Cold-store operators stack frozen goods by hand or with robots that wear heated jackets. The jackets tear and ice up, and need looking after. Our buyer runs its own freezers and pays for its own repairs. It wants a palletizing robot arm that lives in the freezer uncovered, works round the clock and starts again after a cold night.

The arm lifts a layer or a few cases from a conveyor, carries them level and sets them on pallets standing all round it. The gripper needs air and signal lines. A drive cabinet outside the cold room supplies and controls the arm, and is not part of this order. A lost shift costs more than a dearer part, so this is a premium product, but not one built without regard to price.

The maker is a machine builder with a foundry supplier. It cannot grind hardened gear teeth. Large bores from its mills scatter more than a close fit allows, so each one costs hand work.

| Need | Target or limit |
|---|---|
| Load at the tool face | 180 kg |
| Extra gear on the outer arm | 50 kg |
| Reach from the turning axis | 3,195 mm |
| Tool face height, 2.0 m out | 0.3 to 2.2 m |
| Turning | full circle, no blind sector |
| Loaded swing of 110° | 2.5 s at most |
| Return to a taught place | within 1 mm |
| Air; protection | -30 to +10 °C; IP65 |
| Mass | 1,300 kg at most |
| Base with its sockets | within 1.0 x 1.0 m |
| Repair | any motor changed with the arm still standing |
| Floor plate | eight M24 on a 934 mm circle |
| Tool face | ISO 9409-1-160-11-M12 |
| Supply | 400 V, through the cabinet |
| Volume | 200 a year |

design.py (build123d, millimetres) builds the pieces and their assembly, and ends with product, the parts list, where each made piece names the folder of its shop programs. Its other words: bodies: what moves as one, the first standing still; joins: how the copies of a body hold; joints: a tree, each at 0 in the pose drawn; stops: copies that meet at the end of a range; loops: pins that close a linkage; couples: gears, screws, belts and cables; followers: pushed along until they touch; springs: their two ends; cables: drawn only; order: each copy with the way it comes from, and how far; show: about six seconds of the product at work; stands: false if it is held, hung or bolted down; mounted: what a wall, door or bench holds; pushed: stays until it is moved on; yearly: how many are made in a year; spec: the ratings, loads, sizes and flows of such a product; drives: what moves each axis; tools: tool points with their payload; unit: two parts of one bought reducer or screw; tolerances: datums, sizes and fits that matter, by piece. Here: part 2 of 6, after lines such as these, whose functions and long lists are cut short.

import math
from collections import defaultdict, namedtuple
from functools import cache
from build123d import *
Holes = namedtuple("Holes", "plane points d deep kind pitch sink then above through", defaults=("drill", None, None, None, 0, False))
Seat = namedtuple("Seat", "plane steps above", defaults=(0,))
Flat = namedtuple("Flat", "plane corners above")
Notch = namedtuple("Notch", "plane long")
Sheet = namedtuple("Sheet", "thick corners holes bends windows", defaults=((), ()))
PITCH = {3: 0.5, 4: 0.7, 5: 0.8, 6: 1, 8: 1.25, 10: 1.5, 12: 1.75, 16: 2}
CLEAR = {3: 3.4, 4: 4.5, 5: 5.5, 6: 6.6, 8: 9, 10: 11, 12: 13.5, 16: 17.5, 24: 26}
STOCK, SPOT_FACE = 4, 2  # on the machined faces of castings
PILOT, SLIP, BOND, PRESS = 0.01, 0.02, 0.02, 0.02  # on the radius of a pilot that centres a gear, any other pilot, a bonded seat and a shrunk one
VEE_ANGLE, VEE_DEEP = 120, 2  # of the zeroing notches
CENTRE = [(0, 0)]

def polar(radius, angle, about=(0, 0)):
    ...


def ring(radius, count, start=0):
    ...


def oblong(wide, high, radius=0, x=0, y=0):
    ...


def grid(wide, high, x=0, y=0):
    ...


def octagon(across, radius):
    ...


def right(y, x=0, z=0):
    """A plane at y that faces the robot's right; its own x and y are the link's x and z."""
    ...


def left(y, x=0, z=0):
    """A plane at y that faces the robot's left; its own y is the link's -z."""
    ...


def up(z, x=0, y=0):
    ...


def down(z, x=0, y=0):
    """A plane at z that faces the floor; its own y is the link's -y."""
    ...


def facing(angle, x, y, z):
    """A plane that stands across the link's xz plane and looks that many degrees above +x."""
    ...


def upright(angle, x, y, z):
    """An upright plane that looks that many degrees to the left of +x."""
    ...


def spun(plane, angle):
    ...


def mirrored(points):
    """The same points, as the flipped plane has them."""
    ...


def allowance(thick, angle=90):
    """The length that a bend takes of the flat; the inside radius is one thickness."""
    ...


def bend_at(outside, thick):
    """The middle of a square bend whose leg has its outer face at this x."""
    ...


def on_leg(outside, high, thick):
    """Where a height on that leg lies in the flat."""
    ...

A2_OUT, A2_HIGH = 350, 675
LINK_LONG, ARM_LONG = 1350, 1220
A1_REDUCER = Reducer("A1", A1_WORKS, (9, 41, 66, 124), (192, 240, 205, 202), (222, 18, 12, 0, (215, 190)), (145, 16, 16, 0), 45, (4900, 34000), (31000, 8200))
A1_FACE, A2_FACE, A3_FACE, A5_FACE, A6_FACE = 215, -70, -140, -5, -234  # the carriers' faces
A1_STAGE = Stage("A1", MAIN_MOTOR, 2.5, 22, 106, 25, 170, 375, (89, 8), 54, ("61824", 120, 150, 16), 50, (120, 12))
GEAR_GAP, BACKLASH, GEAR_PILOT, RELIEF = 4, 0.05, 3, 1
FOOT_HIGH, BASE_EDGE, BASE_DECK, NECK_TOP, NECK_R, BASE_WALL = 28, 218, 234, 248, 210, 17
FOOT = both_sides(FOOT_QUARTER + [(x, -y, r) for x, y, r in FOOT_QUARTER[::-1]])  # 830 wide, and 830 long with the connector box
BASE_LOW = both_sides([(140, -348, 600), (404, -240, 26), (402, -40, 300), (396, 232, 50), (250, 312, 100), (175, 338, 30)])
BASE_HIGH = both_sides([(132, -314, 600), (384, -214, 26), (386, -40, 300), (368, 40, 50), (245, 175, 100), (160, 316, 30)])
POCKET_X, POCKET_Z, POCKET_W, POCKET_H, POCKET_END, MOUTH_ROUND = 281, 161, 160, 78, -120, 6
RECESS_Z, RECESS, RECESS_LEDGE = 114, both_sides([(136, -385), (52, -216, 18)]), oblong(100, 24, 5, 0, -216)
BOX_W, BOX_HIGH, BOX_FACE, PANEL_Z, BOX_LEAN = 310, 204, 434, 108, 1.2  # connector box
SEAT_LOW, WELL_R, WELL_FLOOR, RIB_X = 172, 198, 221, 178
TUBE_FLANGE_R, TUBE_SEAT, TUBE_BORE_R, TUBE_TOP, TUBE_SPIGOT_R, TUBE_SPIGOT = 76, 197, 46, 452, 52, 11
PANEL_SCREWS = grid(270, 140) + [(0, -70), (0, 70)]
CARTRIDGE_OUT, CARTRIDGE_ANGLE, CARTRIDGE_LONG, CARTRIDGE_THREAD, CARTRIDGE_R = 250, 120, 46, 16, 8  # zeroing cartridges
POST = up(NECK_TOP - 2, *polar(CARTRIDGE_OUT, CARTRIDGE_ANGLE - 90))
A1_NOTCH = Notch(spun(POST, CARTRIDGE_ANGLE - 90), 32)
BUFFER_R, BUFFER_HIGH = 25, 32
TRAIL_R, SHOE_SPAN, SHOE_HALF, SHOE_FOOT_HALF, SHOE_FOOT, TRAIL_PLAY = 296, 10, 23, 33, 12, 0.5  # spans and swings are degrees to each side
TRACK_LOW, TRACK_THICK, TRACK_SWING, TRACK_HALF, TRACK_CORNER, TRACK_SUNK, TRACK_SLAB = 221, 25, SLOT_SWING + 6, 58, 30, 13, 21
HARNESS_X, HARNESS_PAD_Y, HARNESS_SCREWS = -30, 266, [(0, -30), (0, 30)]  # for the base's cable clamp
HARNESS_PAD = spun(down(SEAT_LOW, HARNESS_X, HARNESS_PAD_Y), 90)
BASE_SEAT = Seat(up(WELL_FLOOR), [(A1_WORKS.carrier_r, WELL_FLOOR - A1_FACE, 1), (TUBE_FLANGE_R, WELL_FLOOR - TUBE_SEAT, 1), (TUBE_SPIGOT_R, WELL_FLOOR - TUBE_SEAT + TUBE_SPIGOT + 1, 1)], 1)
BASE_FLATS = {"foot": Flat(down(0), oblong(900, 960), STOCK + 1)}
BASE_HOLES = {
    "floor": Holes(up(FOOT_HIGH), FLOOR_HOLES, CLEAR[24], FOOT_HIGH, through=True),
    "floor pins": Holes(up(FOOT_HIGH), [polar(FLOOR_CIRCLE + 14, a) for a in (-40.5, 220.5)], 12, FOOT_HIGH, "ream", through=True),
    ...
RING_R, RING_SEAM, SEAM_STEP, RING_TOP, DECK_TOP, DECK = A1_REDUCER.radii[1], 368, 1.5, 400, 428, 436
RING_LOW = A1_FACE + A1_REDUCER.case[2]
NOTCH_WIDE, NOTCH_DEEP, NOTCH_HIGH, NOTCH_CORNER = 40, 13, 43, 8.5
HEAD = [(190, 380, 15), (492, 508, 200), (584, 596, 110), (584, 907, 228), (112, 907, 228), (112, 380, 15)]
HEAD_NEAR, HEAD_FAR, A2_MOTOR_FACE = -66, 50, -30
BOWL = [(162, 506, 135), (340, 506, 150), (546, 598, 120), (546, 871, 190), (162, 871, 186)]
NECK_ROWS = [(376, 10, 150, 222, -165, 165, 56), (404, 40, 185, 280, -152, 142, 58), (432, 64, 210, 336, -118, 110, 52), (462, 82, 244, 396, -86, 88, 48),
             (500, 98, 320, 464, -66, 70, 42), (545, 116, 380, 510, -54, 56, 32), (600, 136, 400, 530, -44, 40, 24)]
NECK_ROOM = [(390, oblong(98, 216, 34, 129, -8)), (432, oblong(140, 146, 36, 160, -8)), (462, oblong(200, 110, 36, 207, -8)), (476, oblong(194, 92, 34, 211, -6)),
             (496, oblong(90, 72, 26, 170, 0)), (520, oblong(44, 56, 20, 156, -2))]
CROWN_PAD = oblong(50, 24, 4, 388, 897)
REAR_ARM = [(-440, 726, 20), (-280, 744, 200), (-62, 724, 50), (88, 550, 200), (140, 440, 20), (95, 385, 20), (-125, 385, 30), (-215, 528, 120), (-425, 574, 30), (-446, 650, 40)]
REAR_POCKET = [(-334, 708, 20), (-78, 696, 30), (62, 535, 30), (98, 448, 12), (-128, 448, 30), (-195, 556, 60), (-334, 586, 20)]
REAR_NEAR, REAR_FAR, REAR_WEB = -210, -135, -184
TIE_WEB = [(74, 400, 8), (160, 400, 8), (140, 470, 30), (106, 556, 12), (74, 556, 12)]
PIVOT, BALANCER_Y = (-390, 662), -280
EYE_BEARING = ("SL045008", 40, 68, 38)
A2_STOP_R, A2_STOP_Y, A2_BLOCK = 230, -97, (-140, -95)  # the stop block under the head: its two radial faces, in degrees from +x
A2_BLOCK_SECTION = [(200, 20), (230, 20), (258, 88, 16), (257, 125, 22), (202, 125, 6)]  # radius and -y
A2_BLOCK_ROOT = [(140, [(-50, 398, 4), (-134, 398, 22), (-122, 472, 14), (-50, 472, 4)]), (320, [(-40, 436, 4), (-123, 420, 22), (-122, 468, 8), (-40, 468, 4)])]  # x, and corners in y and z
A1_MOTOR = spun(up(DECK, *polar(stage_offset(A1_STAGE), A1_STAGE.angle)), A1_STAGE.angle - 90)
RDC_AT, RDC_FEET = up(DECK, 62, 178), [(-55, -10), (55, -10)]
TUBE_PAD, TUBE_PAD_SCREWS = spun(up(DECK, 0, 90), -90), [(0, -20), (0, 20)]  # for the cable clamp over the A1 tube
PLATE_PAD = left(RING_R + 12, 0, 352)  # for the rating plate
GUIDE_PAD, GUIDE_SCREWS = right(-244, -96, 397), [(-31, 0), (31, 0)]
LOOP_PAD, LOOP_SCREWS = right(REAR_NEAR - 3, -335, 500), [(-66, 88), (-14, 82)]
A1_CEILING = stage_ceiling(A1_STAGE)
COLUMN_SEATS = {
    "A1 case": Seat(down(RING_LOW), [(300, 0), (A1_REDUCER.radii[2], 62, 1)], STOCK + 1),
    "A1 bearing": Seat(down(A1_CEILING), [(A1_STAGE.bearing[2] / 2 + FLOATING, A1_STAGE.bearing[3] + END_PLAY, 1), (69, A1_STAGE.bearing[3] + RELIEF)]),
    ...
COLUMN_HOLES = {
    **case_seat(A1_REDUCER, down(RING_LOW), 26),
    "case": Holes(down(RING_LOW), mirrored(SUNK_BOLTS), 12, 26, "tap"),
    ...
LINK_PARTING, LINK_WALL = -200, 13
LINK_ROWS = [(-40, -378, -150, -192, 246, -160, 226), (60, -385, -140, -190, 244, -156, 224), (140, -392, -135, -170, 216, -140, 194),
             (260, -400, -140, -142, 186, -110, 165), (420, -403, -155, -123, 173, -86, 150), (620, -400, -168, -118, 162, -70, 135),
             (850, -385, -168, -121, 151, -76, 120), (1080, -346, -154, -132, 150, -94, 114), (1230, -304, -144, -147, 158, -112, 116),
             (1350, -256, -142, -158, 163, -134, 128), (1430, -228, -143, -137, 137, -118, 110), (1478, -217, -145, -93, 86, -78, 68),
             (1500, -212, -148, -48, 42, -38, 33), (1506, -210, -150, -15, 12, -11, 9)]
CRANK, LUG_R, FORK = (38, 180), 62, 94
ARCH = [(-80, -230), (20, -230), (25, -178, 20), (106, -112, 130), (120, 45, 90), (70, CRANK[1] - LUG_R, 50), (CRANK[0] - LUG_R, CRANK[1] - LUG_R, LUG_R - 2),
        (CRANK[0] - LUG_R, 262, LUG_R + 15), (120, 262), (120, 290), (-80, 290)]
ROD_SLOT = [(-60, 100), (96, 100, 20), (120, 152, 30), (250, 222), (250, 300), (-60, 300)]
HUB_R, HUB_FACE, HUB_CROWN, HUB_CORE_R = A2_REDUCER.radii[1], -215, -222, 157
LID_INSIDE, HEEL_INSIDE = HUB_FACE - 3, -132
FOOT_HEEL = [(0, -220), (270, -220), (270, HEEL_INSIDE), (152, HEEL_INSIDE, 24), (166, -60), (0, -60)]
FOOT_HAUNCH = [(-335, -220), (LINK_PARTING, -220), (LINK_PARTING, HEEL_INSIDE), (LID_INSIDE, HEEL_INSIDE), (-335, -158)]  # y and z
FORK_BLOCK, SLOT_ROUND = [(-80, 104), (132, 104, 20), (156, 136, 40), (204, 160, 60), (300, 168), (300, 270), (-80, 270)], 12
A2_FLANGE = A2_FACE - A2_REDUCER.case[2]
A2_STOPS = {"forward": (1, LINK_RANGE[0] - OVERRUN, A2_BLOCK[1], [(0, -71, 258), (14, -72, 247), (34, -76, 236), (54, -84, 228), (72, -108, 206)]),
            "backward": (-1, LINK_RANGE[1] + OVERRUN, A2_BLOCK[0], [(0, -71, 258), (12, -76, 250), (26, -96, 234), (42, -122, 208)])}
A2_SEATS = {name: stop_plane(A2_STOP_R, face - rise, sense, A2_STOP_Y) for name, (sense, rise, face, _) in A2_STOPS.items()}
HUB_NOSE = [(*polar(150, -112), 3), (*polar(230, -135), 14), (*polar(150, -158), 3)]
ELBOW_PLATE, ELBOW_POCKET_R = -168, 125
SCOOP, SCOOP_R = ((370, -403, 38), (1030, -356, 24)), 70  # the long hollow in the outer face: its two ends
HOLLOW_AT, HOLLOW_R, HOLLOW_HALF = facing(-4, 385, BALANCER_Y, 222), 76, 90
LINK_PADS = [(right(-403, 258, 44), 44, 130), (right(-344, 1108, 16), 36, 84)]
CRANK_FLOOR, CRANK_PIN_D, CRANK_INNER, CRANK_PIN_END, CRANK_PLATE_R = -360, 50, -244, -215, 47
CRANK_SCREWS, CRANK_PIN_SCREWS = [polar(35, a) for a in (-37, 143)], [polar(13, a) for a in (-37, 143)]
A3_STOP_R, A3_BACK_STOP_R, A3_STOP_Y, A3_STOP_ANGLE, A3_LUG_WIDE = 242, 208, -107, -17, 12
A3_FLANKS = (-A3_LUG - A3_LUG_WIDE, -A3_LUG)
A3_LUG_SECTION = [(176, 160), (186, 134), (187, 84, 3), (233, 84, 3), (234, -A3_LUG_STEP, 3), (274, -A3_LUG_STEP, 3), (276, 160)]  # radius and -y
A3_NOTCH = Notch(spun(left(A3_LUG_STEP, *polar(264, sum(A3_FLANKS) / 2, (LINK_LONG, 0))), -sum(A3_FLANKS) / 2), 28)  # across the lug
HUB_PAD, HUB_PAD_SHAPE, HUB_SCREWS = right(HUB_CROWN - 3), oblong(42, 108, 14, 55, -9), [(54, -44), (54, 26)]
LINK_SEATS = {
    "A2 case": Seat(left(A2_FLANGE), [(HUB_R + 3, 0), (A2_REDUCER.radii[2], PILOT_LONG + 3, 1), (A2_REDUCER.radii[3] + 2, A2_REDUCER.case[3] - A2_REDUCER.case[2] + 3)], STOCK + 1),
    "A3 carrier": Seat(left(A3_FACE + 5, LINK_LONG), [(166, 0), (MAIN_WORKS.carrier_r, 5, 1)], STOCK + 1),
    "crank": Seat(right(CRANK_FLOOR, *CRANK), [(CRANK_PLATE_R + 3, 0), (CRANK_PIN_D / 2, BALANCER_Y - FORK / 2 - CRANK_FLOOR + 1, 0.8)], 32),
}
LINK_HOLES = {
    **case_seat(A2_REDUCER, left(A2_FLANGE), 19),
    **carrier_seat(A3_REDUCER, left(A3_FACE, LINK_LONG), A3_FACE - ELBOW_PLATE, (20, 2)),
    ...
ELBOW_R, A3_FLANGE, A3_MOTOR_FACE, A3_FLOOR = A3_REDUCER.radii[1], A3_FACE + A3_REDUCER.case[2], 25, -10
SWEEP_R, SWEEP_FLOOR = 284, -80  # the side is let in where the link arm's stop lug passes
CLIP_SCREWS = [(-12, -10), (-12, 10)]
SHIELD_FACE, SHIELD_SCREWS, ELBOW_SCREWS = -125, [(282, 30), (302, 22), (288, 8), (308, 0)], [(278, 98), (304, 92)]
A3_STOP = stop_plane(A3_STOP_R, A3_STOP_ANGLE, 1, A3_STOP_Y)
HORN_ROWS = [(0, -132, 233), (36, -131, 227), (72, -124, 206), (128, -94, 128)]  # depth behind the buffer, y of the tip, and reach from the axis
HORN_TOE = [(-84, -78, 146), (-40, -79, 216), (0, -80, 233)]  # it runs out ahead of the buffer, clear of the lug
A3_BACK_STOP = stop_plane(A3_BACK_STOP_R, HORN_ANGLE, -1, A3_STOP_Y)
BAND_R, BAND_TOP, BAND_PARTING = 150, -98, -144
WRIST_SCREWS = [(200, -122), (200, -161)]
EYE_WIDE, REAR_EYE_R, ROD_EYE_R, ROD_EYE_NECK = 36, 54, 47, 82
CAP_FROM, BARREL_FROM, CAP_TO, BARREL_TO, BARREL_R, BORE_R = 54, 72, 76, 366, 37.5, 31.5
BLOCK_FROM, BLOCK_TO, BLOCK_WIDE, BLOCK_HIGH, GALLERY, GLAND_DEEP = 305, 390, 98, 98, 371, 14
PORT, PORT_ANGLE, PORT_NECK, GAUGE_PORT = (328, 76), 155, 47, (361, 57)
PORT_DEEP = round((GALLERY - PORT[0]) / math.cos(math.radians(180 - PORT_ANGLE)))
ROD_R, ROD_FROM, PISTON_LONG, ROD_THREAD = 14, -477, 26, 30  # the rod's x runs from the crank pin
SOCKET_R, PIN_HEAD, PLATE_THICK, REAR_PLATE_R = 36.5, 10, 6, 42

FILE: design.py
PIVOT_SCREWS = [(0, -13), (0, 13)]
PORTS = [facing(side * PORT_ANGLE, PORT[0], 0, side * PORT[1]) for side in (1, -1)]
BLOCK_SEATS = {"barrel": Seat(facing(180, BLOCK_FROM, 0, 0), [(SOCKET_R + 0.1, BARREL_TO - BLOCK_FROM, 0.5), (BORE_R + 1, BLOCK_TO - GLAND_DEEP - BLOCK_FROM)]),
               "gland": Seat(facing(0, BLOCK_TO, 0, 0), [(BORE_R, GLAND_DEEP + 1, 1)])}
BLOCK_HOLES = {**{f"port {k + 1}": Holes(port, CENTRE, 18, 15, "tap", 1.5, then=(6, PORT_DEEP)) for k, port in enumerate(PORTS)},
               "bleed": Holes(up(BLOCK_HIGH, GALLERY), CENTRE, 10, 10, "tap", 1, then=(8, BLOCK_HIGH - 15)),
               "disc": Holes(down(-BLOCK_HIGH, GALLERY), CENTRE, 10, 10, "tap", 1, then=(8, BLOCK_HIGH - 15)),
               "gauge": Holes(right(-BLOCK_WIDE / 2, *GAUGE_PORT), CENTRE, 12, 13, "tap", 1.5, then=(6, BLOCK_WIDE / 2 - 2)),
               "charge": Holes(right(-BLOCK_WIDE / 2, *mirrored([GAUGE_PORT])[0]), CENTRE, 10, 10, "tap", 1, then=(6, BLOCK_WIDE / 2 - 2)),
               "gland": Holes(facing(0, BLOCK_TO, 0, 0), ring(40.5, 6), 8, 16, "tap")}  # 75 kN at the disc's pressure, on 144 kN of preload
REAR_EYE = [(-REAR_EYE_R, REAR_EYE_R, REAR_EYE_R - 0.5), (30, REAR_EYE_R, 50), (CAP_FROM, 26, 4), (CAP_FROM, -26, 4), (30, -REAR_EYE_R, 50), (-REAR_EYE_R, -REAR_EYE_R, REAR_EYE_R - 0.5)]
ROD_EYE = [(ROD_EYE_R, ROD_EYE_R, ROD_EYE_R - 0.5), (ROD_EYE_R, -ROD_EYE_R, ROD_EYE_R - 0.5), (-12, -ROD_EYE_R, 46), (-ROD_EYE_NECK, -20, 4), (-ROD_EYE_NECK, 20, 4), (-12, ROD_EYE_R, 46)]
# An SL04 outer ring has two grooves; their snap rings (groove, outside, thick) lie in recesses, and hold the eye's land between them.
EYE_LAND, SNAP_RING, SNAP_SLOT = 28, (65.8, 75, 2), 2.1
EYE_SEAT = Seat(up(EYE_LAND / 2), [(EYE_BEARING[2] / 2 - PRESS, EYE_LAND, 0.8)])
EYE_RECESSES = {side: Seat(plane.offset(EYE_WIDE / 2), [(SNAP_RING[1] / 2 + 1.5, (EYE_WIDE - EYE_LAND) / 2)]) for side, plane in (("near", up(0)), ("far", down(0)))}
REAR_EYE_HOLES = {"spigot": Holes(facing(0, CAP_FROM, 0, 0), CENTRE, 16, 9), "nipple": Holes(upright(90, 0, REAR_EYE_R, 0), CENTRE, 6, 8, "tap", then=(3, 22), above=1)}
ROD_EYE_HOLES = {"rod": Holes(facing(180, -ROD_EYE_NECK, 0, 0), CENTRE, 24, ROD_THREAD + 3, "tap", 2)}
PIVOT_PIN_LONG = REAR_FAR + 2 - BALANCER_Y + EYE_BEARING[3] / 2 - 0.5
PIVOT_PIN_HOLES = {"plate": Holes(up(PIVOT_PIN_LONG), PIVOT_SCREWS, 8, 18, "tap")}
CRANK_PIN_HOLES = {"plate": Holes(up(0), CRANK_PIN_SCREWS, 8, 17, "tap")}

# ================================================================ brackets, clips and boxes
SHEET, CONDUIT_D, FITTING_D, FITTING_R, FITTING_LONG = 4, 58, 75, 44, 32
FITTING_HOLE = FITTING_D + 0.6
LOOP_BRACKET = Sheet(SHEET, [(-52, -52, 48), (52, -52, 48), (52, 30, 40), (4, 100, 10), (-84, 106, 10), (-84, 70, 10), (-52, 30, 30)],
                     [(0, 0, FITTING_HOLE)] + [(*p, CLEAR[8]) for p in LOOP_SCREWS])
GUIDE_SHELF, GUIDE_OUT, GUIDE_HIGH, GUIDE_ACROSS, GUIDE_BORE, GUIDE_THICK = 50, 148, 56, 92, 68, 28
GUIDE_FEET, GUIDE_WAIST = [(-12, 0), (12, 0)], 22  # the waist lets the lower accumulator pass
GUIDE_BRACKET = Sheet(SHEET, [(-18, -48, 8), (on_leg(GUIDE_SHELF, 110, SHEET), -48, 20), (on_leg(GUIDE_SHELF, GUIDE_OUT + 24, SHEET), -18, 6), (on_leg(GUIDE_SHELF, GUIDE_OUT + 24, SHEET), 48, 6),
                              (on_leg(GUIDE_SHELF, 110, SHEET), 48, 20), (on_leg(GUIDE_SHELF, 70, SHEET), GUIDE_WAIST, 20), (38, GUIDE_WAIST, 4), (18, 48, 8), (-18, 48, 8)],
                      [(y, x, CLEAR[10]) for x, y in GUIDE_SCREWS] + [(on_leg(GUIDE_SHELF, GUIDE_OUT + x, SHEET), 0, CLEAR[6]) for x, _ in GUIDE_FEET], [(bend_at(GUIDE_SHELF, SHEET), 90)])
GUIDE_RING = [(20, 0, 2), (26, 16, 6)] + [(x, y + GUIDE_HIGH, r) for x, y, r in (octagon(GUIDE_ACROSS, 6)[7:] + octagon(GUIDE_ACROSS, 6)[:5])] + [(-26, 16, 6), (-20, 0, 2)]
GUIDE_HOLES = {"feet": Holes(Plane((0, 0, GUIDE_THICK / 2), (1, 0, 0), (0, -1, 0)), GUIDE_FEET, 6, 14, "tap")}
HUB_LEG, HUB_FITTING = 142, (58, 50)  # the fitting: height on the leg, and z
HUB_BRACKET = Sheet(SHEET, [(36, -62, 10), (76, -62, 10), (112, 0, 10), (on_leg(HUB_LEG, 108, SHEET), 0, 30), (on_leg(HUB_LEG, 108, SHEET), 100, 30), (84, 100, 10), (36, 44, 10)],
                    [(on_leg(HUB_LEG, HUB_FITTING[0], SHEET), HUB_FITTING[1], FITTING_HOLE)] + [(*p, CLEAR[8]) for p in HUB_SCREWS], [(bend_at(HUB_LEG, SHEET), 90)])
ELBOW_LEG, ELBOW_FITTING = -238, (58, -166)  # turned about: x and y are the forearm's -x and -z
ELBOW_BRACKET = Sheet(SHEET, [(-320, -78, 8), (-320, -112, 8), (-262, -216, 10), (on_leg(ELBOW_LEG, 108, SHEET), -216, 45), (on_leg(ELBOW_LEG, 108, SHEET), -116, 45), (-258, -116, 4), (-264, -78, 8)],
                      [(on_leg(ELBOW_LEG, ELBOW_FITTING[0], SHEET), ELBOW_FITTING[1], FITTING_HOLE)] + [(-x, -y, CLEAR[6]) for x, y in ELBOW_SCREWS], [(bend_at(ELBOW_LEG, SHEET), 90)])
WRIST_CLIP = spun(right(-BAND_R + 1 - SHEET, 156, -86), 90)
WRIST_BRACKET = Sheet(SHEET, [(130, -52, 6), (130, -122, 10), (170, -176, 10), (216, -176, 8), (216, -106, 8), (182, -106, 6), (178, -52, 6)],
                      [(*p, CLEAR[8]) for p in WRIST_SCREWS] + [(WRIST_CLIP.origin.X - y, WRIST_CLIP.origin.Z + x, CLEAR[6]) for x, y in CLIP_SCREWS])
CLIP_THICK, CLIP_RISE, CLIP_SPAN, CLIP_MIDDLE = 2, 20, 24, (16, 0, 13)
CLIP_BENDS = [0, allowance(CLIP_THICK) + CLIP_RISE, 2 * allowance(CLIP_THICK) + CLIP_RISE + CLIP_SPAN]
CLIP_END = CLIP_BENDS[2] + allowance(CLIP_THICK) / 2 + CLIP_RISE + 2
CLIP = Sheet(CLIP_THICK, [(-20, -18, 4), (-5, -18, 2), (-5, -10), (CLIP_END, -10, 3), (CLIP_END, 10, 3), (-5, 10), (-5, 18, 2), (-20, 18, 4)],
             [(*p, CLEAR[6]) for p in CLIP_SCREWS], list(zip(CLIP_BENDS, (90, -90, -90))))
# The clamp that turns with the column takes the cables' twist and pull off the plugs
TUBE_LEG, TUBE_RISE = 28, 50  # the upright's far face; the shelf's underside
SHELF_BEND = on_leg(TUBE_LEG, TUBE_RISE - SHEET, SHEET) + allowance(SHEET) / 2
SHELF_HOLE = SHELF_BEND + allowance(SHEET) / 2 + TUBE_PAD.origin.Y - TUBE_LEG - SHEET
TUBE_BRACKET = Sheet(SHEET, [(-14, -32, 8), (SHELF_BEND + 8, -32), (SHELF_HOLE - 22, -50, 30), (SHELF_HOLE + 50, -50, 48), (SHELF_HOLE + 50, 50, 48), (SHELF_HOLE - 22, 50, 30), (SHELF_BEND + 8, 32), (-14, 32, 8)],
                     [(SHELF_HOLE, 0, FITTING_HOLE)] + [(*p, CLEAR[8]) for p in TUBE_PAD_SCREWS], [(bend_at(TUBE_LEG, SHEET), 90), (SHELF_BEND, -90)])
CLAMP_AT = DECK + TUBE_RISE + SHEET
HARNESS_LEG = 34  # the base's clamp keeps them off the connector
HARNESS_HOLE = on_leg(HARNESS_LEG, SEAT_LOW - PANEL_Z, SHEET)
BASE_BRACKET = Sheet(SHEET, [(-14, -52, 8), (HARNESS_HOLE + 52, -52, 50), (HARNESS_HOLE + 52, 52, 50), (-14, 52, 8)],
                     [(HARNESS_HOLE, 0, FITTING_HOLE)] + [(*p, CLEAR[8]) for p in HARNESS_SCREWS], [(bend_at(HARNESS_LEG, SHEET), 90)])
PIVOT_PLATE = Sheet(PLATE_THICK, REAR_PLATE_R, [(*p, CLEAR[8]) for p in PIVOT_SCREWS])
CRANK_PLATE = Sheet(PLATE_THICK, CRANK_PLATE_R, [(*p, CLEAR[8]) for p in CRANK_SCREWS + CRANK_PIN_SCREWS])

# The connector panel and the resolver box
FOAM, FOAM_STOP, WINDOW = 5, 3.5, oblong(236, 106, 14)  # spacers stop the foam at 30 % squeeze
GASKET, REBATE_DEEP = 2, 1.6  # the lid meets the box at 20 % squeeze
POWER_AT, DATA_AT, EARTH_AT = (HARNESS_X, 0), (85, -20), (85, 28)
POWER_SCREWS = grid(130, 32, *POWER_AT)  # heavy-duty connector, size 24B
POWER_D, WRIST_POWER_D, DATA_D, SIGNAL_D, PIGTAIL_D, EARTH_D, HOSE_D = 15, 11, 8, 6, 3, 6, 12
HARNESS = {"A1": (POWER_D, 19, 90), "A2": (POWER_D, 19, 25), "A3": (POWER_D, 19, 155), "A5": (WRIST_POWER_D, 20, 215), "A6": (WRIST_POWER_D, 20, 270), "data": (DATA_D, 21, 325),
           "earth": (EARTH_D, 0, 0)}  # in the A1 tube: diameter, radius and angle
MODULES, MODULE_PITCH, HOOD_DEEP, GROMMET_LONG = {"A2": -2, "A1": -1, "A3": 0, "A5": 1, "A6": 2}, 21, 80, 12
# The harness's loop, from the base's clamp to the foot of the tube: x, y, z, heading in the plan, and slope. With the rise to the column's clamp 1.2 m lie free, untwisted
# when A1 looks to the front: 155 degrees a metre at the ends of its range, against the 180 that robot cable bears
LOOP_R, LOOP_Y, LOOP_Z, RISE_R = 110, -100, 50, 100
HARNESS_LOOP = [(-125, 50, 62, 205, -12), *((*polar(LOOP_R, angle, (-LOOP_R, LOOP_Y)), LOOP_Z, angle + 90, 0) for angle in (180, 270, 360)), (0, 0, LOOP_Z + RISE_R, 90, 90)]
PANEL = Sheet(SHEET, oblong(292, 162, 10), [(*p, CLEAR[6]) for p in PANEL_SCREWS] + [(*EARTH_AT, 8.4)], windows=[oblong(112, 35, 3, *POWER_AT)])
PANEL_HOLES = {"power": Holes(up(SHEET), POWER_SCREWS, 4, SHEET, "tap", through=True), "data": Holes(up(SHEET), [DATA_AT], 20, SHEET, "tap", 1.5, through=True)}
PANEL_GASKET = Sheet(FOAM, PANEL.corners, [(*p, 12.5) for p in PANEL_SCREWS], windows=[WINDOW])
RDC_BOX, RDC_POCKET, RDC_HIGH, RDC_FLOOR, SPACER_HIGH = oblong(196, 130, 10), oblong(170, 100, 12), 60, 10, 12
RDC_LID_SCREWS, BOARD_SCREWS = grid(150, 117) + [(0, -58.5), (0, 58.5)], grid(148, 76) + [(0, -38), (0, 38)]
# The harness plugs in from outside: five resolvers, the controller and the zeroing probe. Pigtails lead from the walls to the board, and nothing hangs on the lid.
RDC_SOCKET_Z, RDC_END_Y, BOX_MOUTH, DATA_LONG = 37, -6, 7, 22
BOARD_SOCKETS, BOARD_LINK, BOARD_PROBE = [(33 * k, 22) for k in range(-2, 3)], (54, RDC_END_Y), (-54, RDC_END_Y)
RDC_HOLES = {"feet": Holes(up(RDC_FLOOR), RDC_FEET, CLEAR[8], RDC_FLOOR, through=True), "board": Holes(up(RDC_FLOOR), BOARD_SCREWS, 3, 6.5, "tap"),
             "lid": Holes(up(RDC_HIGH), RDC_LID_SCREWS, 4, 10, "tap"),
             "resolvers": Holes(left(RDC_BOX[2][1], 0, RDC_SOCKET_Z), [(x, 0) for x, _ in BOARD_SOCKETS], 16, RDC_BOX[2][1] - RDC_POCKET[2][1], "tap", 1.5, through=True),
             "data": Holes(facing(0, RDC_BOX[2][0], RDC_END_Y, RDC_SOCKET_Z), CENTRE, 20, RDC_BOX[2][0] - RDC_POCKET[2][0], "tap", 1.5, through=True),
             "probe": Holes(facing(180, RDC_BOX[0][0], RDC_END_Y, RDC_SOCKET_Z), CENTRE, 16, RDC_BOX[2][0] - RDC_POCKET[2][0], "tap", 1.5, through=True)}

RDC_LID = Sheet(SHEET, RDC_BOX, [(*p, CLEAR[4]) for p in RDC_LID_SCREWS])
RDC_REBATE = oblong(179, 109, 16.5)
RDC_GASKET = Sheet(GASKET, oblong(178, 108, 16), [], windows=[RDC_POCKET])
BOARD, BOARD_THICK, BOARD_HOLE = oblong(160, 88, 4), 1.6, 3.2


# ================================================================ shared ways of modelling
ABOVE = (Align.CENTER, Align.CENTER, Align.MIN)


def outline(corners):
    """A flat face through corners (x, y, radius); the radius may be left off."""
    edges, ends = [], []
    for k, corner in enumerate(corners):
        before, here, after = (Vector(*c[:2]) for c in (corners[k - 1], corner, corners[(k + 1) % len(corners)]))
        radius = corner[2] if len(corner) > 2 else 0
        a, b = (before - here).normalized(), (after - here).normalized()
        half = math.radians(a.get_angle(b)) / 2
        ends.append((here + a * radius / math.tan(half), here + (a + b).normalized() * radius * (1 / math.sin(half) - 1), here + b * radius / math.tan(half)))
    for k, (first, middle, last) in enumerate(ends):
        if (first - last).length > 1e-6:
            edges.append(Edge.make_three_point_arc(first, middle, last))
        edges.append(Edge.make_line(last, ends[(k + 1) % len(ends)][0]))
    face = Face(Wire(edges))
    return face if face.normal_at().Z > 0 else -face


def inset(corners, by):
    """The corners of an outline, moved inward all round."""
    area = sum(a[0] * b[1] - a[1] * b[0] for a, b in zip(corners, corners[1:] + corners[:1]))
    moved = []
    for k, corner in enumerate(corners):
        before, here, after = (Vector(*c[:2]) for c in (corners[k - 1], corner, corners[(k + 1) % len(corners)]))
        a, b = (Vector(-d.Y, d.X).normalized() * math.copysign(1, area) for d in (here - before, after - here))
        point = here + (a + b) * by / (1 + a.dot(b))
        convex = math.copysign(1, (here - before).cross(after - here).Z * area)
        moved.append((point.X, point.Y, max(corner[2] - convex * by, 3) if len(corner) > 2 else 0))
    return moved


def stacked(plane, levels):
    """A drafted body through outlines: levels are (height over the plane, corners)."""
    return Solid.make_loft([(plane.offset(high) * outline(corners)).outer_wire() for high, corners in levels], ruled=True)


def turned(profile, plane=Plane.XY, angle=360):
    """A profile of (radius, height) revolved about the plane's normal; a third number rounds that corner."""
    return plane * Solid.revolve(Plane.XZ * outline(profile), angle, Axis.Z)


def pad(plane, corners, root, draft=5):
    """A drafted pad whose top lies in the plane and whose root sinks into the casting."""
    return stacked(plane, [(-root, inset(corners, -root * math.tan(math.radians(draft)))), (0, corners)])


def boss(plane, radius, root, edge=3, draft=3):
    """A drafted round boss whose top lies in the plane."""
    return turned([(0, -root), (radius + root * math.tan(math.radians(draft)), -root), (radius, 0, edge), (0, 0)], plane)


def even(rows, count):
    """Rows at even steps, on curves that pass through the given ones without overshooting."""
    steps = [math.hypot(b[0] - a[0], 1.5 * max(abs(v - u) for u, v in zip(a[1:], b[1:]))) for a, b in zip(rows, rows[1:])]
    rates = [[(v - u) / h for u, v in zip(a, b)] for a, b, h in zip(rows, rows[1:], steps)]
    slopes = [rates[0], *([2 * p * q / (p + q) if p * q > 0 else 0 for p, q in zip(a, b)] for a, b in zip(rates, rates[1:])), rates[-1]]
    out = []
    for i in range(count):
        s, k = i * sum(steps) / (count - 1), 0
        while k < len(steps) - 1 and s > steps[k]:
            s, k = s - steps[k], k + 1
        t, h = s / steps[k], steps[k]
        out.append([(1 + 2 * t) * (1 - t) ** 2 * a + t * (1 - t) ** 2 * h * p + t * t * (3 - 2 * t) * b + t * t * (t - 1) * h * q
                    for a, b, p, q in zip(rows[k], rows[k + 1], slopes[k], slopes[k + 1])])
    return out


def half_section(x, parting, face, low, high, face_low, face_high, blend, crown):
    """From the parting over one side face and back: drafted flanks, two soft creases and a slight crown."""
    depth = face - parting
    edge, lean = face - crown * depth, 0.012 * abs(depth)
    a, b = Vector(x, edge, face_low), Vector(x, edge, face_high)
    a_flank, b_flank = Vector(x, parting + 0.3 * depth, low + lean), Vector(x, parting + 0.3 * depth, high - lean)
    middle = Vector(x, face + 0.4 * crown * depth, (face_low + face_high) / 2)
    near = lambda corner, other: corner + (other - corner).normalized() * blend * math.tanh(0.5 * (other - corner).length / blend)
    poles = [Vector(x, parting, low), a_flank, near(a, a_flank), a, near(a, middle), middle, near(b, middle), b, near(b, b_flank), b_flank, Vector(x, parting, high)]
    return Edge.make_bspline(poles, [0, 0, 0, *range(9), 8, 8, 8], 3)


def limb(rows, parting, blend, far_round, wall=0, count=30):
    """A link's body along x. Rows: x, y of its right and left face, z low and high at the parting, z of the right face's two creases. With wall: the room inside."""
    sections = []
    for x, near, far, low, high, crease_low, crease_high in even(rows, count):
        low, high, spare = low + wall, high - wall, far_round * (high - low)
        sections.append(Wire([half_section(x, parting, near + wall, low, high, crease_low + 0.8 * wall, crease_high - 0.8 * wall, blend, 0.06),
                              half_section(x, parting, far - wall, low, high, low + spare, high - spare, blend, 0.02)]))
    return Solid.make_loft(sections)


def prism(plane, corners, low, high):
    return Solid.extrude(plane.offset(low) * outline(corners), plane.z_dir * (high - low))


def tube(inner, outer, low, high, edge=0):
    """The profile of a ring, or of a disc if inner is 0, with its outer edges chamfered."""
    rim = [(outer - edge, low), (outer, low + edge), (outer, high - edge), (outer - edge, high)] if edge else [(outer, low), (outer, high)]
    return [(inner, low), *rim, (inner, high)]


def track_shape(swing, half, corner):
    """A band that follows the trailing stop's arc, this many degrees to each side of +y."""
    inner, outer = ([polar(TRAIL_R + way * half, 90 + side * swing) for side in (-1, 0, 1)] for way in (-1, 1))
    band = Face(Wire([Edge.make_three_point_arc(*outer), Edge.make_line(outer[2], inner[2]), Edge.make_three_point_arc(*inner[::-1]), Edge.make_line(inner[0], outer[0])]))
    return band.fillet_2d(corner, band.vertices())


def core_size(holes):
    """The drill that goes ahead of a tap or reamer, and how deep it goes."""
    pitch = holes.pitch or PITCH.get(holes.d, 0)
    d, more = {"tap": (round(holes.d - pitch + 0.02, 1), 2 * pitch), "ream": (holes.d - (0.2 if holes.d <= 25 else 0.5), 0), "drill": (holes.d, 0)}[holes.kind]
    return d, holes.deep + (0 if holes.through else more)


def hole_solids(holes):
    steps = ([holes.sink] if holes.sink else []) + [(holes.d, holes.deep + 0.5 * holes.through)]
    steps += [core_size(holes)] if holes.kind == "tap" and not holes.through else []
    steps += [holes.then] if holes.then else []
    profile, top = [(0, holes.above)], holes.above
    for d, deep in steps:
        profile, top = profile + [(d / 2, top), (d / 2, -deep)], -deep
    one = turned(profile + [(0, top)])
    return [holes.plane.location * Pos(*point) * one for point in holes.points]


def seat_solid(seat):
    profile, top = [(0, seat.above)], seat.above
    for radius, deep, *lead in seat.steps:
        if lead and top > 0:
            profile, top = profile + [(radius + lead[0], top)], 0
        profile += [(radius + lead[0], top), (radius, top - lead[0])] if lead else [(radius, top)]
        profile, top = profile + [(radius, -deep)], -deep
    return turned(profile + [(0, top)], seat.plane)


def notch_solid(notch):
    """Its ends are round, as the cutter leaves them."""
    half = (VEE_DEEP + 1) * math.tan(math.radians(VEE_ANGLE / 2))
    ends = [notch.plane.location * Rot(0, 0, turn) * Pos(0, notch.long / 2) * turned([(0, -VEE_DEEP), (half, 1), (0, 1)], angle=180) for turn in (-90, 90)]
    return prism(Plane(notch.plane.origin, notch.plane.y_dir, notch.plane.x_dir), [(0, -VEE_DEEP), (half, 1), (-half, 1)], -notch.long / 2, notch.long / 2) + ends


def machine(*tables):
    """Cuts the flats, seats, holes and notches of these tables out of the part that is being built."""
    cutters = {Holes: hole_solids, Seat: seat_solid, Notch: notch_solid, Flat: lambda flat: prism(flat.plane, flat.corners, 0, flat.above)}
    for table in tables:
        for feature in table.values():
            add(cutters[type(feature)](feature), mode=Mode.SUBTRACT)


def revolved(*profiles, holes=None):
    """A turned piece: its profile about z, less any further profiles and its holes."""
    with BuildPart() as piece:
        for k, profile in enumerate(profiles):
            with BuildSketch(Plane.XZ):
                add(outline(profile))
            revolve(axis=Axis.Z, mode=Mode.SUBTRACT if k else Mode.ADD)
        if holes:
            machine(holes)
    return piece.part


def blank(sheet):
    with BuildSketch() as flat:
        add(outline(sheet.corners)) if isinstance(sheet.corners, list) else Circle(sheet.corners)
        for x, y, d in sheet.holes:
            with Locations((x, y)):
                Circle(d / 2, mode=Mode.SUBTRACT)
        for window in sheet.windows:
            add(outline(window), mode=Mode.SUBTRACT)
    return flat.sketch


def folded(sheet, holes=None):
    """A piece of sheet, leg by leg and bend by bend."""
    t, flat, place, start = sheet.thick, blank(sheet), Location(), -1000
    with BuildPart() as piece:
        for middle, angle in [*sheet.bends, (1000, 0)]:
            end, taken = middle - allowance(t, angle) / 2, allowance(t, angle)
            with BuildSketch(mode=Mode.PRIVATE) as leg:
                add(flat)
                with Locations(((start + end) / 2, 0)):
                    Rectangle(end - start, 2000, mode=Mode.INTERSECT)
            add(place * Solid.extrude(leg.face(), (0, 0, t)))
            if angle:
                edge, about = leg.edges().sort_by(Axis.X)[-1], Axis((end, 0, 2 * t if angle > 0 else -t), (0, -math.copysign(1, angle), 0))
                add(place * Solid.revolve(Face.extrude(edge, (0, 0, t)), abs(angle), about))
                place, start = place * Pos(about.position) * Rot(0, -angle, 0) * Pos(-about.position) * Pos(-taken, 0, 0), end + taken
        if holes:
            machine(holes)
    return piece.part


def gear_outline(module, teeth):
    """Involute teeth of 20 degrees, one of them on +x."""
    pitch_r = module * teeth / 2
    base_r, tip_r, root_r = pitch_r * math.cos(math.radians(20)), pitch_r + module, pitch_r - 1.25 * module
    involute = lambda r: math.tan(a := math.acos(min(base_r / r, 1))) - a
    half = lambda r: math.degrees((math.pi / 2 - BACKLASH) * module / (2 * pitch_r) + involute(pitch_r) - involute(r))
    foot_r = max(base_r, root_r + 0.3 * module)
    radii, root, edges = (foot_r, (foot_r + tip_r) / 2, tip_r), half(foot_r) + math.degrees(0.22 * module / root_r), []
    for k in range(teeth):
        middle = k * 360 / teeth
        rise, fall = ([polar(r, middle + side * half(r)) for r in radii] for side in (-1, 1))
        edges += [Edge.make_line(polar(root_r, middle - root), rise[0]), Edge.make_three_point_arc(*rise), Edge.make_line(rise[2], fall[2]), Edge.make_three_point_arc(*fall[::-1]),
                  Edge.make_line(fall[0], polar(root_r, middle + root)), Edge.make_line(polar(root_r, middle + root), polar(root_r, middle + 360 / teeth - root))]
    return Face(Wire(edges))


# ================================================================ the five castings
# Each is its skin, less the room that its core leaves, less what is machined.
@cache
def base_skin():
    with BuildPart() as skin:
        add(stacked(Plane.XY, [(-STOCK, FOOT), (FOOT_HIGH - 4, inset(FOOT, 0.8)), (FOOT_HIGH, inset(FOOT, 4))]))
        add(stacked(Plane.XY, [(10, BASE_LOW), (BASE_EDGE - 8, BASE_HIGH), (BASE_EDGE, inset(BASE_HIGH, 3)), (BASE_EDGE + 5, inset(BASE_HIGH, 11)), (BASE_DECK, inset(BASE_HIGH, 75))]))
        add(boss(up(NECK_TOP), NECK_R, 40))
        fillet(skin.edges(Select.NEW), 8)
        add(boss(POST, 14, 50))
        fillet(skin.edges(Select.NEW), 5)
        box = oblong(BOX_W, 200, 16, 0, BOX_FACE - 100)
        add(stacked(Plane.XY, [(-STOCK, box), (BOX_HIGH, inset(box, (BOX_HIGH + STOCK) * math.tan(math.radians(BOX_LEAN))))]))
        add(Solid.make_loft([(up(z) * track_shape(TRACK_SWING + 3 + more / 5, TRACK_HALF + more, TRACK_CORNER + 10)).outer_wire() for z, more in ((70, 3), (TRACK_LOW + STOCK, 0))], ruled=True))
        add(stacked(Plane.XY, [(RECESS_Z, inset(RECESS, 7)), (RECESS_Z + 7, RECESS), (NECK_TOP + 5, inset(RECESS, -4))]), mode=Mode.SUBTRACT)
        fillet(skin.edges(Select.NEW).filter_by(lambda edge: edge.bounding_box().max.Z < BASE_EDGE - 7), MOUTH_ROUND)
        add(pad(up(RECESS_Z + 14), RECESS_LEDGE, 16))
        add(turned([(0, WELL_FLOOR), (WELL_R, WELL_FLOOR, 3), (WELL_R + 1.5, NECK_TOP + 5), (0, NECK_TOP + 5)]), mode=Mode.SUBTRACT)
    return skin.part


@cache
def base_room(low=-30):
    """Open underneath; the fork pockets, the panel's window and the cable way run out through the skin."""
    pocket = lambda more: oblong(POCKET_W + more, POCKET_H + more, 26 + more / 2)
    with BuildPart() as room:
        add(stacked(Plane.XY, [(low, inset(BASE_LOW, BASE_WALL + 2)), (0, inset(BASE_LOW, BASE_WALL)), (BASE_EDGE - 22, inset(BASE_HIGH, BASE_WALL + 2)), (BASE_EDGE - 14, inset(BASE_HIGH, BASE_WALL + 12))]))
        add(prism(Plane.XY, oblong(BOX_W - 54, 200, 10, 0, BOX_FACE - 126), 24, BOX_HIGH - 20))
        add(boss(down(SEAT_LOW), 190, 50, 10, 20), mode=Mode.SUBTRACT)
        add(Solid.extrude(up(TRACK_LOW - TRACK_SLAB - 8) * track_shape(TRACK_SWING + 3, TRACK_HALF + 2, TRACK_CORNER), (0, 0, 30)), mode=Mode.SUBTRACT)
        add(pad(HARNESS_PAD, oblong(44, 100, 10, 6), 30), mode=Mode.SUBTRACT)
        add(prism(Plane.XY, inset(RECESS, -BASE_WALL), RECESS_Z - BASE_WALL - 4, NECK_TOP), mode=Mode.SUBTRACT)
        for side in (-1, 1):
            add(prism(right(0, side * RIB_X, 0), oblong(18, 200, 8, 0, 190), -345, 345), mode=Mode.SUBTRACT)  # ribs
            add(prism(right(POCKET_END - 10, side * POCKET_X, POCKET_Z), oblong(POCKET_W + 70, POCKET_H + 50, 30, 0, 8), 0, 260), mode=Mode.SUBTRACT)
            add(stacked(right(POCKET_END + 10, side * POCKET_X, POCKET_Z), [(0, pocket(-10)), (100, pocket(-6)), (260, pocket(10))]))
        add(prism(left(BOX_FACE - 40, 0, PANEL_Z), WINDOW, 0, 75))
        add(turned(tube(0, TUBE_BORE_R, SEAT_LOW - 10, WELL_FLOOR + 25)))
    return room.part


@cache
def base_casting():
    with BuildPart() as casting:
        add(base_skin())
        add(base_room(), mode=Mode.SUBTRACT)
        fillet([edge for edge in casting.edges(Select.NEW) if edge.center().Y < POCKET_END and edge.center().Z > POCKET_Z - POCKET_H], MOUTH_ROUND)
    return casting.part


def track_seat():
    return track_shape(TRACK_SWING + 4, TRACK_HALF + 3, TRACK_CORNER + 10)


@cache
def make_base():
    with BuildPart() as base:
        add(base_casting())
        with BuildSketch(up(TRACK_LOW)):
            add(track_seat())
        extrude(amount=TRACK_THICK, mode=Mode.SUBTRACT)
        machine(BASE_FLATS, {"A1 carrier": BASE_SEAT, "notch": A1_NOTCH}, BASE_HOLES)
    return base.part


def notches():
    """The 18 recesses round the column's foot, between its screws."""
    shape = oblong(40, NOTCH_WIDE, NOTCH_CORNER, RING_R - NOTCH_DEEP + 20)
    return {angle: Flat(spun(down(RING_LOW + NOTCH_HIGH), angle), shape, NOTCH_HIGH + 1) for angle in range(10, 360, 20)}


def neck():
    return Solid.make_loft([(up(z) * outline([(back, near, 0.35 * (far - near)), (widest, near, 80), (bow, -half, half / 2), (bow, half, half / 2), (widest, far, 80), (back, far, 0.35 * (far - near))])).outer_wire()
                            for z, back, widest, bow, near, far, half in NECK_ROWS])


@cache
def column_skin():
    motor, head = A1_MOTOR.offset(STOCK), right(0)
    with BuildPart() as skin:
        add(turned([(0, RING_LOW - STOCK), (RING_R, RING_LOW - STOCK), (RING_R, RING_SEAM), (RING_R + SEAM_STEP, RING_SEAM + SEAM_STEP), (RING_R + SEAM_STEP, RING_TOP, 45), (205, DECK_TOP, 40), (0, DECK_TOP)]))
        add(stacked(head, [(-HEAD_FAR, inset(HEAD, 22)), (-HEAD_FAR + 8, inset(HEAD, 13)), (-HEAD_FAR + 26, inset(HEAD, 4)), (0, HEAD), (-HEAD_NEAR - 6, inset(HEAD, 2)), (-HEAD_NEAR, inset(HEAD, 7))]))
        add(neck())
        add(stacked(head, [(-22, inset(CROWN_PAD, 1)), (0, CROWN_PAD), (40, inset(CROWN_PAD, 1.5))]))
        add(stacked(head, [(-REAR_FAR, REAR_ARM), (-REAR_NEAR - 9, inset(REAR_ARM, 2.5)), (-REAR_NEAR, inset(REAR_ARM, 11))]))
        add(stacked(head, [(-HEAD_NEAR - 20, TIE_WEB), (-REAR_FAR + 15, inset(TIE_WEB, 3))]))
        add(boss(right(A2_FACE - 5 - STOCK, A2_OUT, A2_HIGH), 180, 20))
        add(stacked(motor, [(-78, oblong(120, 120, 30, 0, -12)), (-34, oblong(206, 206, 26)), (0, oblong(202, 202, 24))]))
        add(boss(up(DECK + STOCK), 66, 20))
        add([boss(up(DECK + STOCK, RDC_AT.origin.X + x, RDC_AT.origin.Y + y), 24, 46) for x, y in RDC_FEET])
        add(pad(TUBE_PAD.offset(STOCK), oblong(46, 68, 12, 7), 20))
        add(pad(spun(COLUMN_HOLES["A1 cartridge"].plane, CARTRIDGE_ANGLE), oblong(44, 28, 10, -11), 22, 3))
        add(boss(COLUMN_SEATS["pivot"].plane.offset(STOCK), 30, 65, draft=14))
        add(boss(COLUMN_SEATS["pivot back"].plane.offset(STOCK), 36, 16))
        add(pad(GUIDE_PAD, oblong(100, 36, 12), 62))
        add(pad(LOOP_PAD, oblong(84, 32, 12, -40, 86), 14))
        add(pad(upright(-60, *polar(RING_R + 6, -60), 386), oblong(12, 100, 5), 18, 20))  # ledge on the foot
        add(pad(PLATE_PAD, oblong(110, 46, 6), 26, 8))
        add(turned(A2_BLOCK_SECTION, spun(right(0, A2_OUT, A2_HIGH), A2_BLOCK[0]), A2_BLOCK[1] - A2_BLOCK[0]))
        add(stacked(facing(0, 0, 0, 0), A2_BLOCK_ROOT))
        add(stacked(head, [(-HEAD_FAR - 60, inset(BOWL, -8)), (-A2_MOTOR_FACE - STOCK - 8, BOWL), (-A2_MOTOR_FACE - STOCK, inset(BOWL, 8))]), mode=Mode.SUBTRACT)
        add(stacked(head, [(-REAR_FAR - 0.5, inset(REAR_POCKET, -3)), (-REAR_WEB - 6, REAR_POCKET), (-REAR_WEB, inset(REAR_POCKET, 6))]), mode=Mode.SUBTRACT)
    return skin.part


@cache
def column_room(low=RING_LOW - 30):
    """The A1 gear chamber, open underneath, and the way for the cable tube."""
    chamber, way = A1_REDUCER.radii[2] - STOCK, A1_STAGE.seal[0] / 2 - STOCK
    with BuildPart() as room:
        add(turned([(0, low), (chamber, low), (chamber, A1_CEILING, 12), (way, A1_CEILING), (way, DECK + 30), (0, DECK + 30)]))
        add(stacked(Plane.XY, NECK_ROOM))
    return room.part


def pivot_way():
    return turned(tube(0, EYE_BEARING[1] / 2 - STOCK, -160, 30), COLUMN_SEATS["pivot"].plane)


@cache
def make_column():
    with BuildPart() as column:
        add(column_skin())
        add([column_room(), pivot_way()], mode=Mode.SUBTRACT)
        machine(COLUMN_SEATS, notches(), COLUMN_HOLES)
    return column.part


def scoop(more=0):
    a, b = (Vector(end) for end in SCOOP)
    along = (b - a).normalized()
    return Solid.make_cylinder(SCOOP_R + more, (b - a).length + 160, Plane(a - along * 80 + Vector(along.Y, -along.X, 0).normalized() * SCOOP_R, z_dir=along))


def hollow(more=0):
    radius, end = HOLLOW_R + more, HOLLOW_HALF + 120
    return turned([(0, -end), (radius - 50, -end), (radius, -HOLLOW_HALF, 200), (radius, HOLLOW_HALF, 200), (radius - 50, end), (0, end)], HOLLOW_AT)


def link_hub(more=0):
    return turned([(0, -A2_FLANGE - STOCK), (HUB_R + more, -A2_FLANGE - STOCK), (HUB_R - 1 + more, 152, 60), (168 + more, -HUB_FACE, 8), (146, -HUB_FACE), (141, -HUB_CROWN, 4), (0, -HUB_CROWN)], right(0))


def stop_ramp(name):
    """Its toe runs out ahead of the buffer's seat, clear of the column's block."""
    (sense, *_, rows), seat = A2_STOPS[name], A2_SEATS[name]
    seen = lambda corners: [(y - A2_STOP_Y, sense * (radius - A2_STOP_R), r) for y, radius, r in corners]
    section = lambda inner, outer: seen([(inner, 160, 2), (inner, outer - 1, 6), (-142, outer, 4 + (outer - 206) / 3), (-202, 160, 2)])
    toe = lambda foot, outer: seen([(A2_FLANGE - 1, 140, 2), (A2_FLANGE - 1, foot, 2), (-130, foot + 4, 2), (-131, outer, 3), (-204, 140, 2)])
    with BuildPart() as ramp:
        add(Solid.make_loft([(seat * outline(section(*row))).outer_wire().rotate(Axis.Y, -sense * angle) for angle, *row in rows]))
        add(turned([(0, 0), (HUB_R + 6, 0), (HUB_R + 4, -A2_FLANGE - STOCK), (0, -A2_FLANGE - STOCK)], right(0)), mode=Mode.SUBTRACT)
        add(stacked(seat, [(-4, toe(201, 232)), (64, toe(160, 174))]))
    return ramp.part


@cache
def link_skin():
    with BuildPart() as skin:
        add(limb(LINK_ROWS, LINK_PARTING, 22, 0.06, count=24))
        add(prism(right(-100), ARCH, 0, 320), mode=Mode.SUBTRACT)
        add(scoop(), mode=Mode.SUBTRACT)
        fillet(skin.edges(Select.NEW), 60)
        add(hollow(), mode=Mode.SUBTRACT)
        add(link_hub())
        add(boss(right(CRANK_FLOOR - 22, *CRANK), LUG_R - 5, 44, 5))
        add(boss(left(A3_FACE + 5 + STOCK, LINK_LONG), 150, 68, draft=2))
        add([stop_ramp(name) for name in A2_STOPS])
        add(stacked(right(0), [(150, inset(HUB_NOSE, 16)), (-LINK_PARTING, HUB_NOSE), (-HUB_FACE - 3, inset(HUB_NOSE, 0.5)), (-HUB_FACE, inset(HUB_NOSE, 3))]))
        add(turned(A3_LUG_SECTION, spun(right(0, LINK_LONG), A3_FLANKS[0]), A3_LUG_WIDE))
        add([pad(plane, oblong(wide, high, 8), 20, 12) for plane, wide, high in LINK_PADS])
        add(pad(HUB_PAD, HUB_PAD_SHAPE, 10))
    return skin.part


def link_pocket():
    """The cup for the A2 reducer."""
    return turned([(0, 100), (HUB_CORE_R + 5, 100), (HUB_CORE_R + 4, 140), (HUB_CORE_R - 1, 198, 10), (0, 198)], right(0))

@cache
def link_room():
    """The hollow from the open foot to the open top, with the fork for the counterbalance's rod."""
    pin = EYE_BEARING[1] / 2
    with BuildPart() as room:
        add(limb(LINK_ROWS[:10], LINK_PARTING, 16, 0.06, LINK_WALL, 20))
        add([scoop(LINK_WALL), hollow(LINK_WALL + 1)], mode=Mode.SUBTRACT)
        add(turned([(0, 100), (182, 100), (182, -LID_INSIDE), (148, -LID_INSIDE), (144, 0.5 - HUB_CROWN), (0, 0.5 - HUB_CROWN)], right(0)), mode=Mode.SUBTRACT)
        add(prism(HUB_PAD, inset(HUB_PAD_SHAPE, -2), -10, 2), mode=Mode.SUBTRACT)
        add(prism(right(CRANK_PIN_END), FORK_BLOCK, 0, 220), mode=Mode.SUBTRACT)
        add(prism(right(0), FOOT_HEEL, 100, -LID_INSIDE), mode=Mode.SUBTRACT)
        add(prism(facing(0, 0, 0, 0), FOOT_HAUNCH, 0, 270), mode=Mode.SUBTRACT)
        add(prism(right(-100), oblong(200, 200, 30, CRANK[0] - 62, CRANK[1]), 0, 320), mode=Mode.SUBTRACT)
        add(prism(right(-100), oblong(150, 600, 0, -67), 0, 320), mode=Mode.SUBTRACT)
        add(turned(tube(0, 150, 100, -ELBOW_PLATE + 3), right(0, LINK_LONG)), mode=Mode.SUBTRACT)
        add(prism(right(-100), oblong(200, 400, 0, LINK_LONG + 40), 0, 320), mode=Mode.SUBTRACT)
        add(prism(right(-100), oblong(200, 120, 20, LINK_LONG - 200), 0, -ELBOW_PLATE - 97), mode=Mode.SUBTRACT)  # the wall is thicker under the lug
        add(turned([(0, -ELBOW_PLATE), (ELBOW_POCKET_R, -ELBOW_PLATE, 3), (ELBOW_POCKET_R + 3, 345), (0, 345)], right(0, LINK_LONG)))
        slot = prism(right(BALANCER_Y + FORK / 2), ROD_SLOT, 0, FORK)
        add(slot.fillet(SLOT_ROUND, slot.faces().sort_by(Axis.Y)[-1].edges()))
        add(boss(right(CRANK_INNER - SPOT_FACE, *CRANK), 32, 17), mode=Mode.SUBTRACT)
        add(turned([(0, -14), (4, -14), (pin + 1, -2), (pin + 1, 0), (pin - STOCK, 2), (pin - STOCK, 206), (0, 206)], right(CRANK_PIN_END, *CRANK)))  # with a run-out for the reamer
    return room.part


@cache
def make_link_arm():
    with BuildPart() as link:
        add(link_skin())
        add([link_room(), link_pocket()], mode=Mode.SUBTRACT)
        machine(LINK_SEATS, LINK_HOLES, {"notch": A3_NOTCH})
    return link.part


def sweep_way(more=0):
    """The way of the link arm's stop lug along the forearm's side, up to the front buffer."""
    stop = A3_STOP.origin
    return prism(right(SWEEP_FLOOR + more), [(100, stop.Z + 43 + more), (SWEEP_R + 2 + more, stop.Z - 14 + more), (*polar(SWEEP_R + 4 + more, -32), 200), (*polar(SWEEP_R + more, -55), 0), (100, -230)], 0, 70)


def horn():
    """It reaches over the reducer's flange, as far as the buffer."""
    section = lambda tip, reach: [(tip, 60, 3), (tip, reach, min(BUFFER_R, (-50 - tip) / 3)), (-50, reach + 1, 20), (-6, reach - 56, 3), (-6, 60, 3)]
    with BuildPart() as post:
        for rows in (HORN_ROWS, HORN_TOE):
            add(stacked(A3_BACK_STOP, [(-deep, [(y - A3_STOP_Y, A3_BACK_STOP_R - radius, r) for y, radius, r in section(*row)]) for deep, *row in rows]))
        add(turned([(0, -A3_FLANGE - STOCK), (ELBOW_R + 4, -A3_FLANGE - STOCK), (ELBOW_R + 5.5, 140), (0, 140)], right(0)), mode=Mode.SUBTRACT)
    return post.part
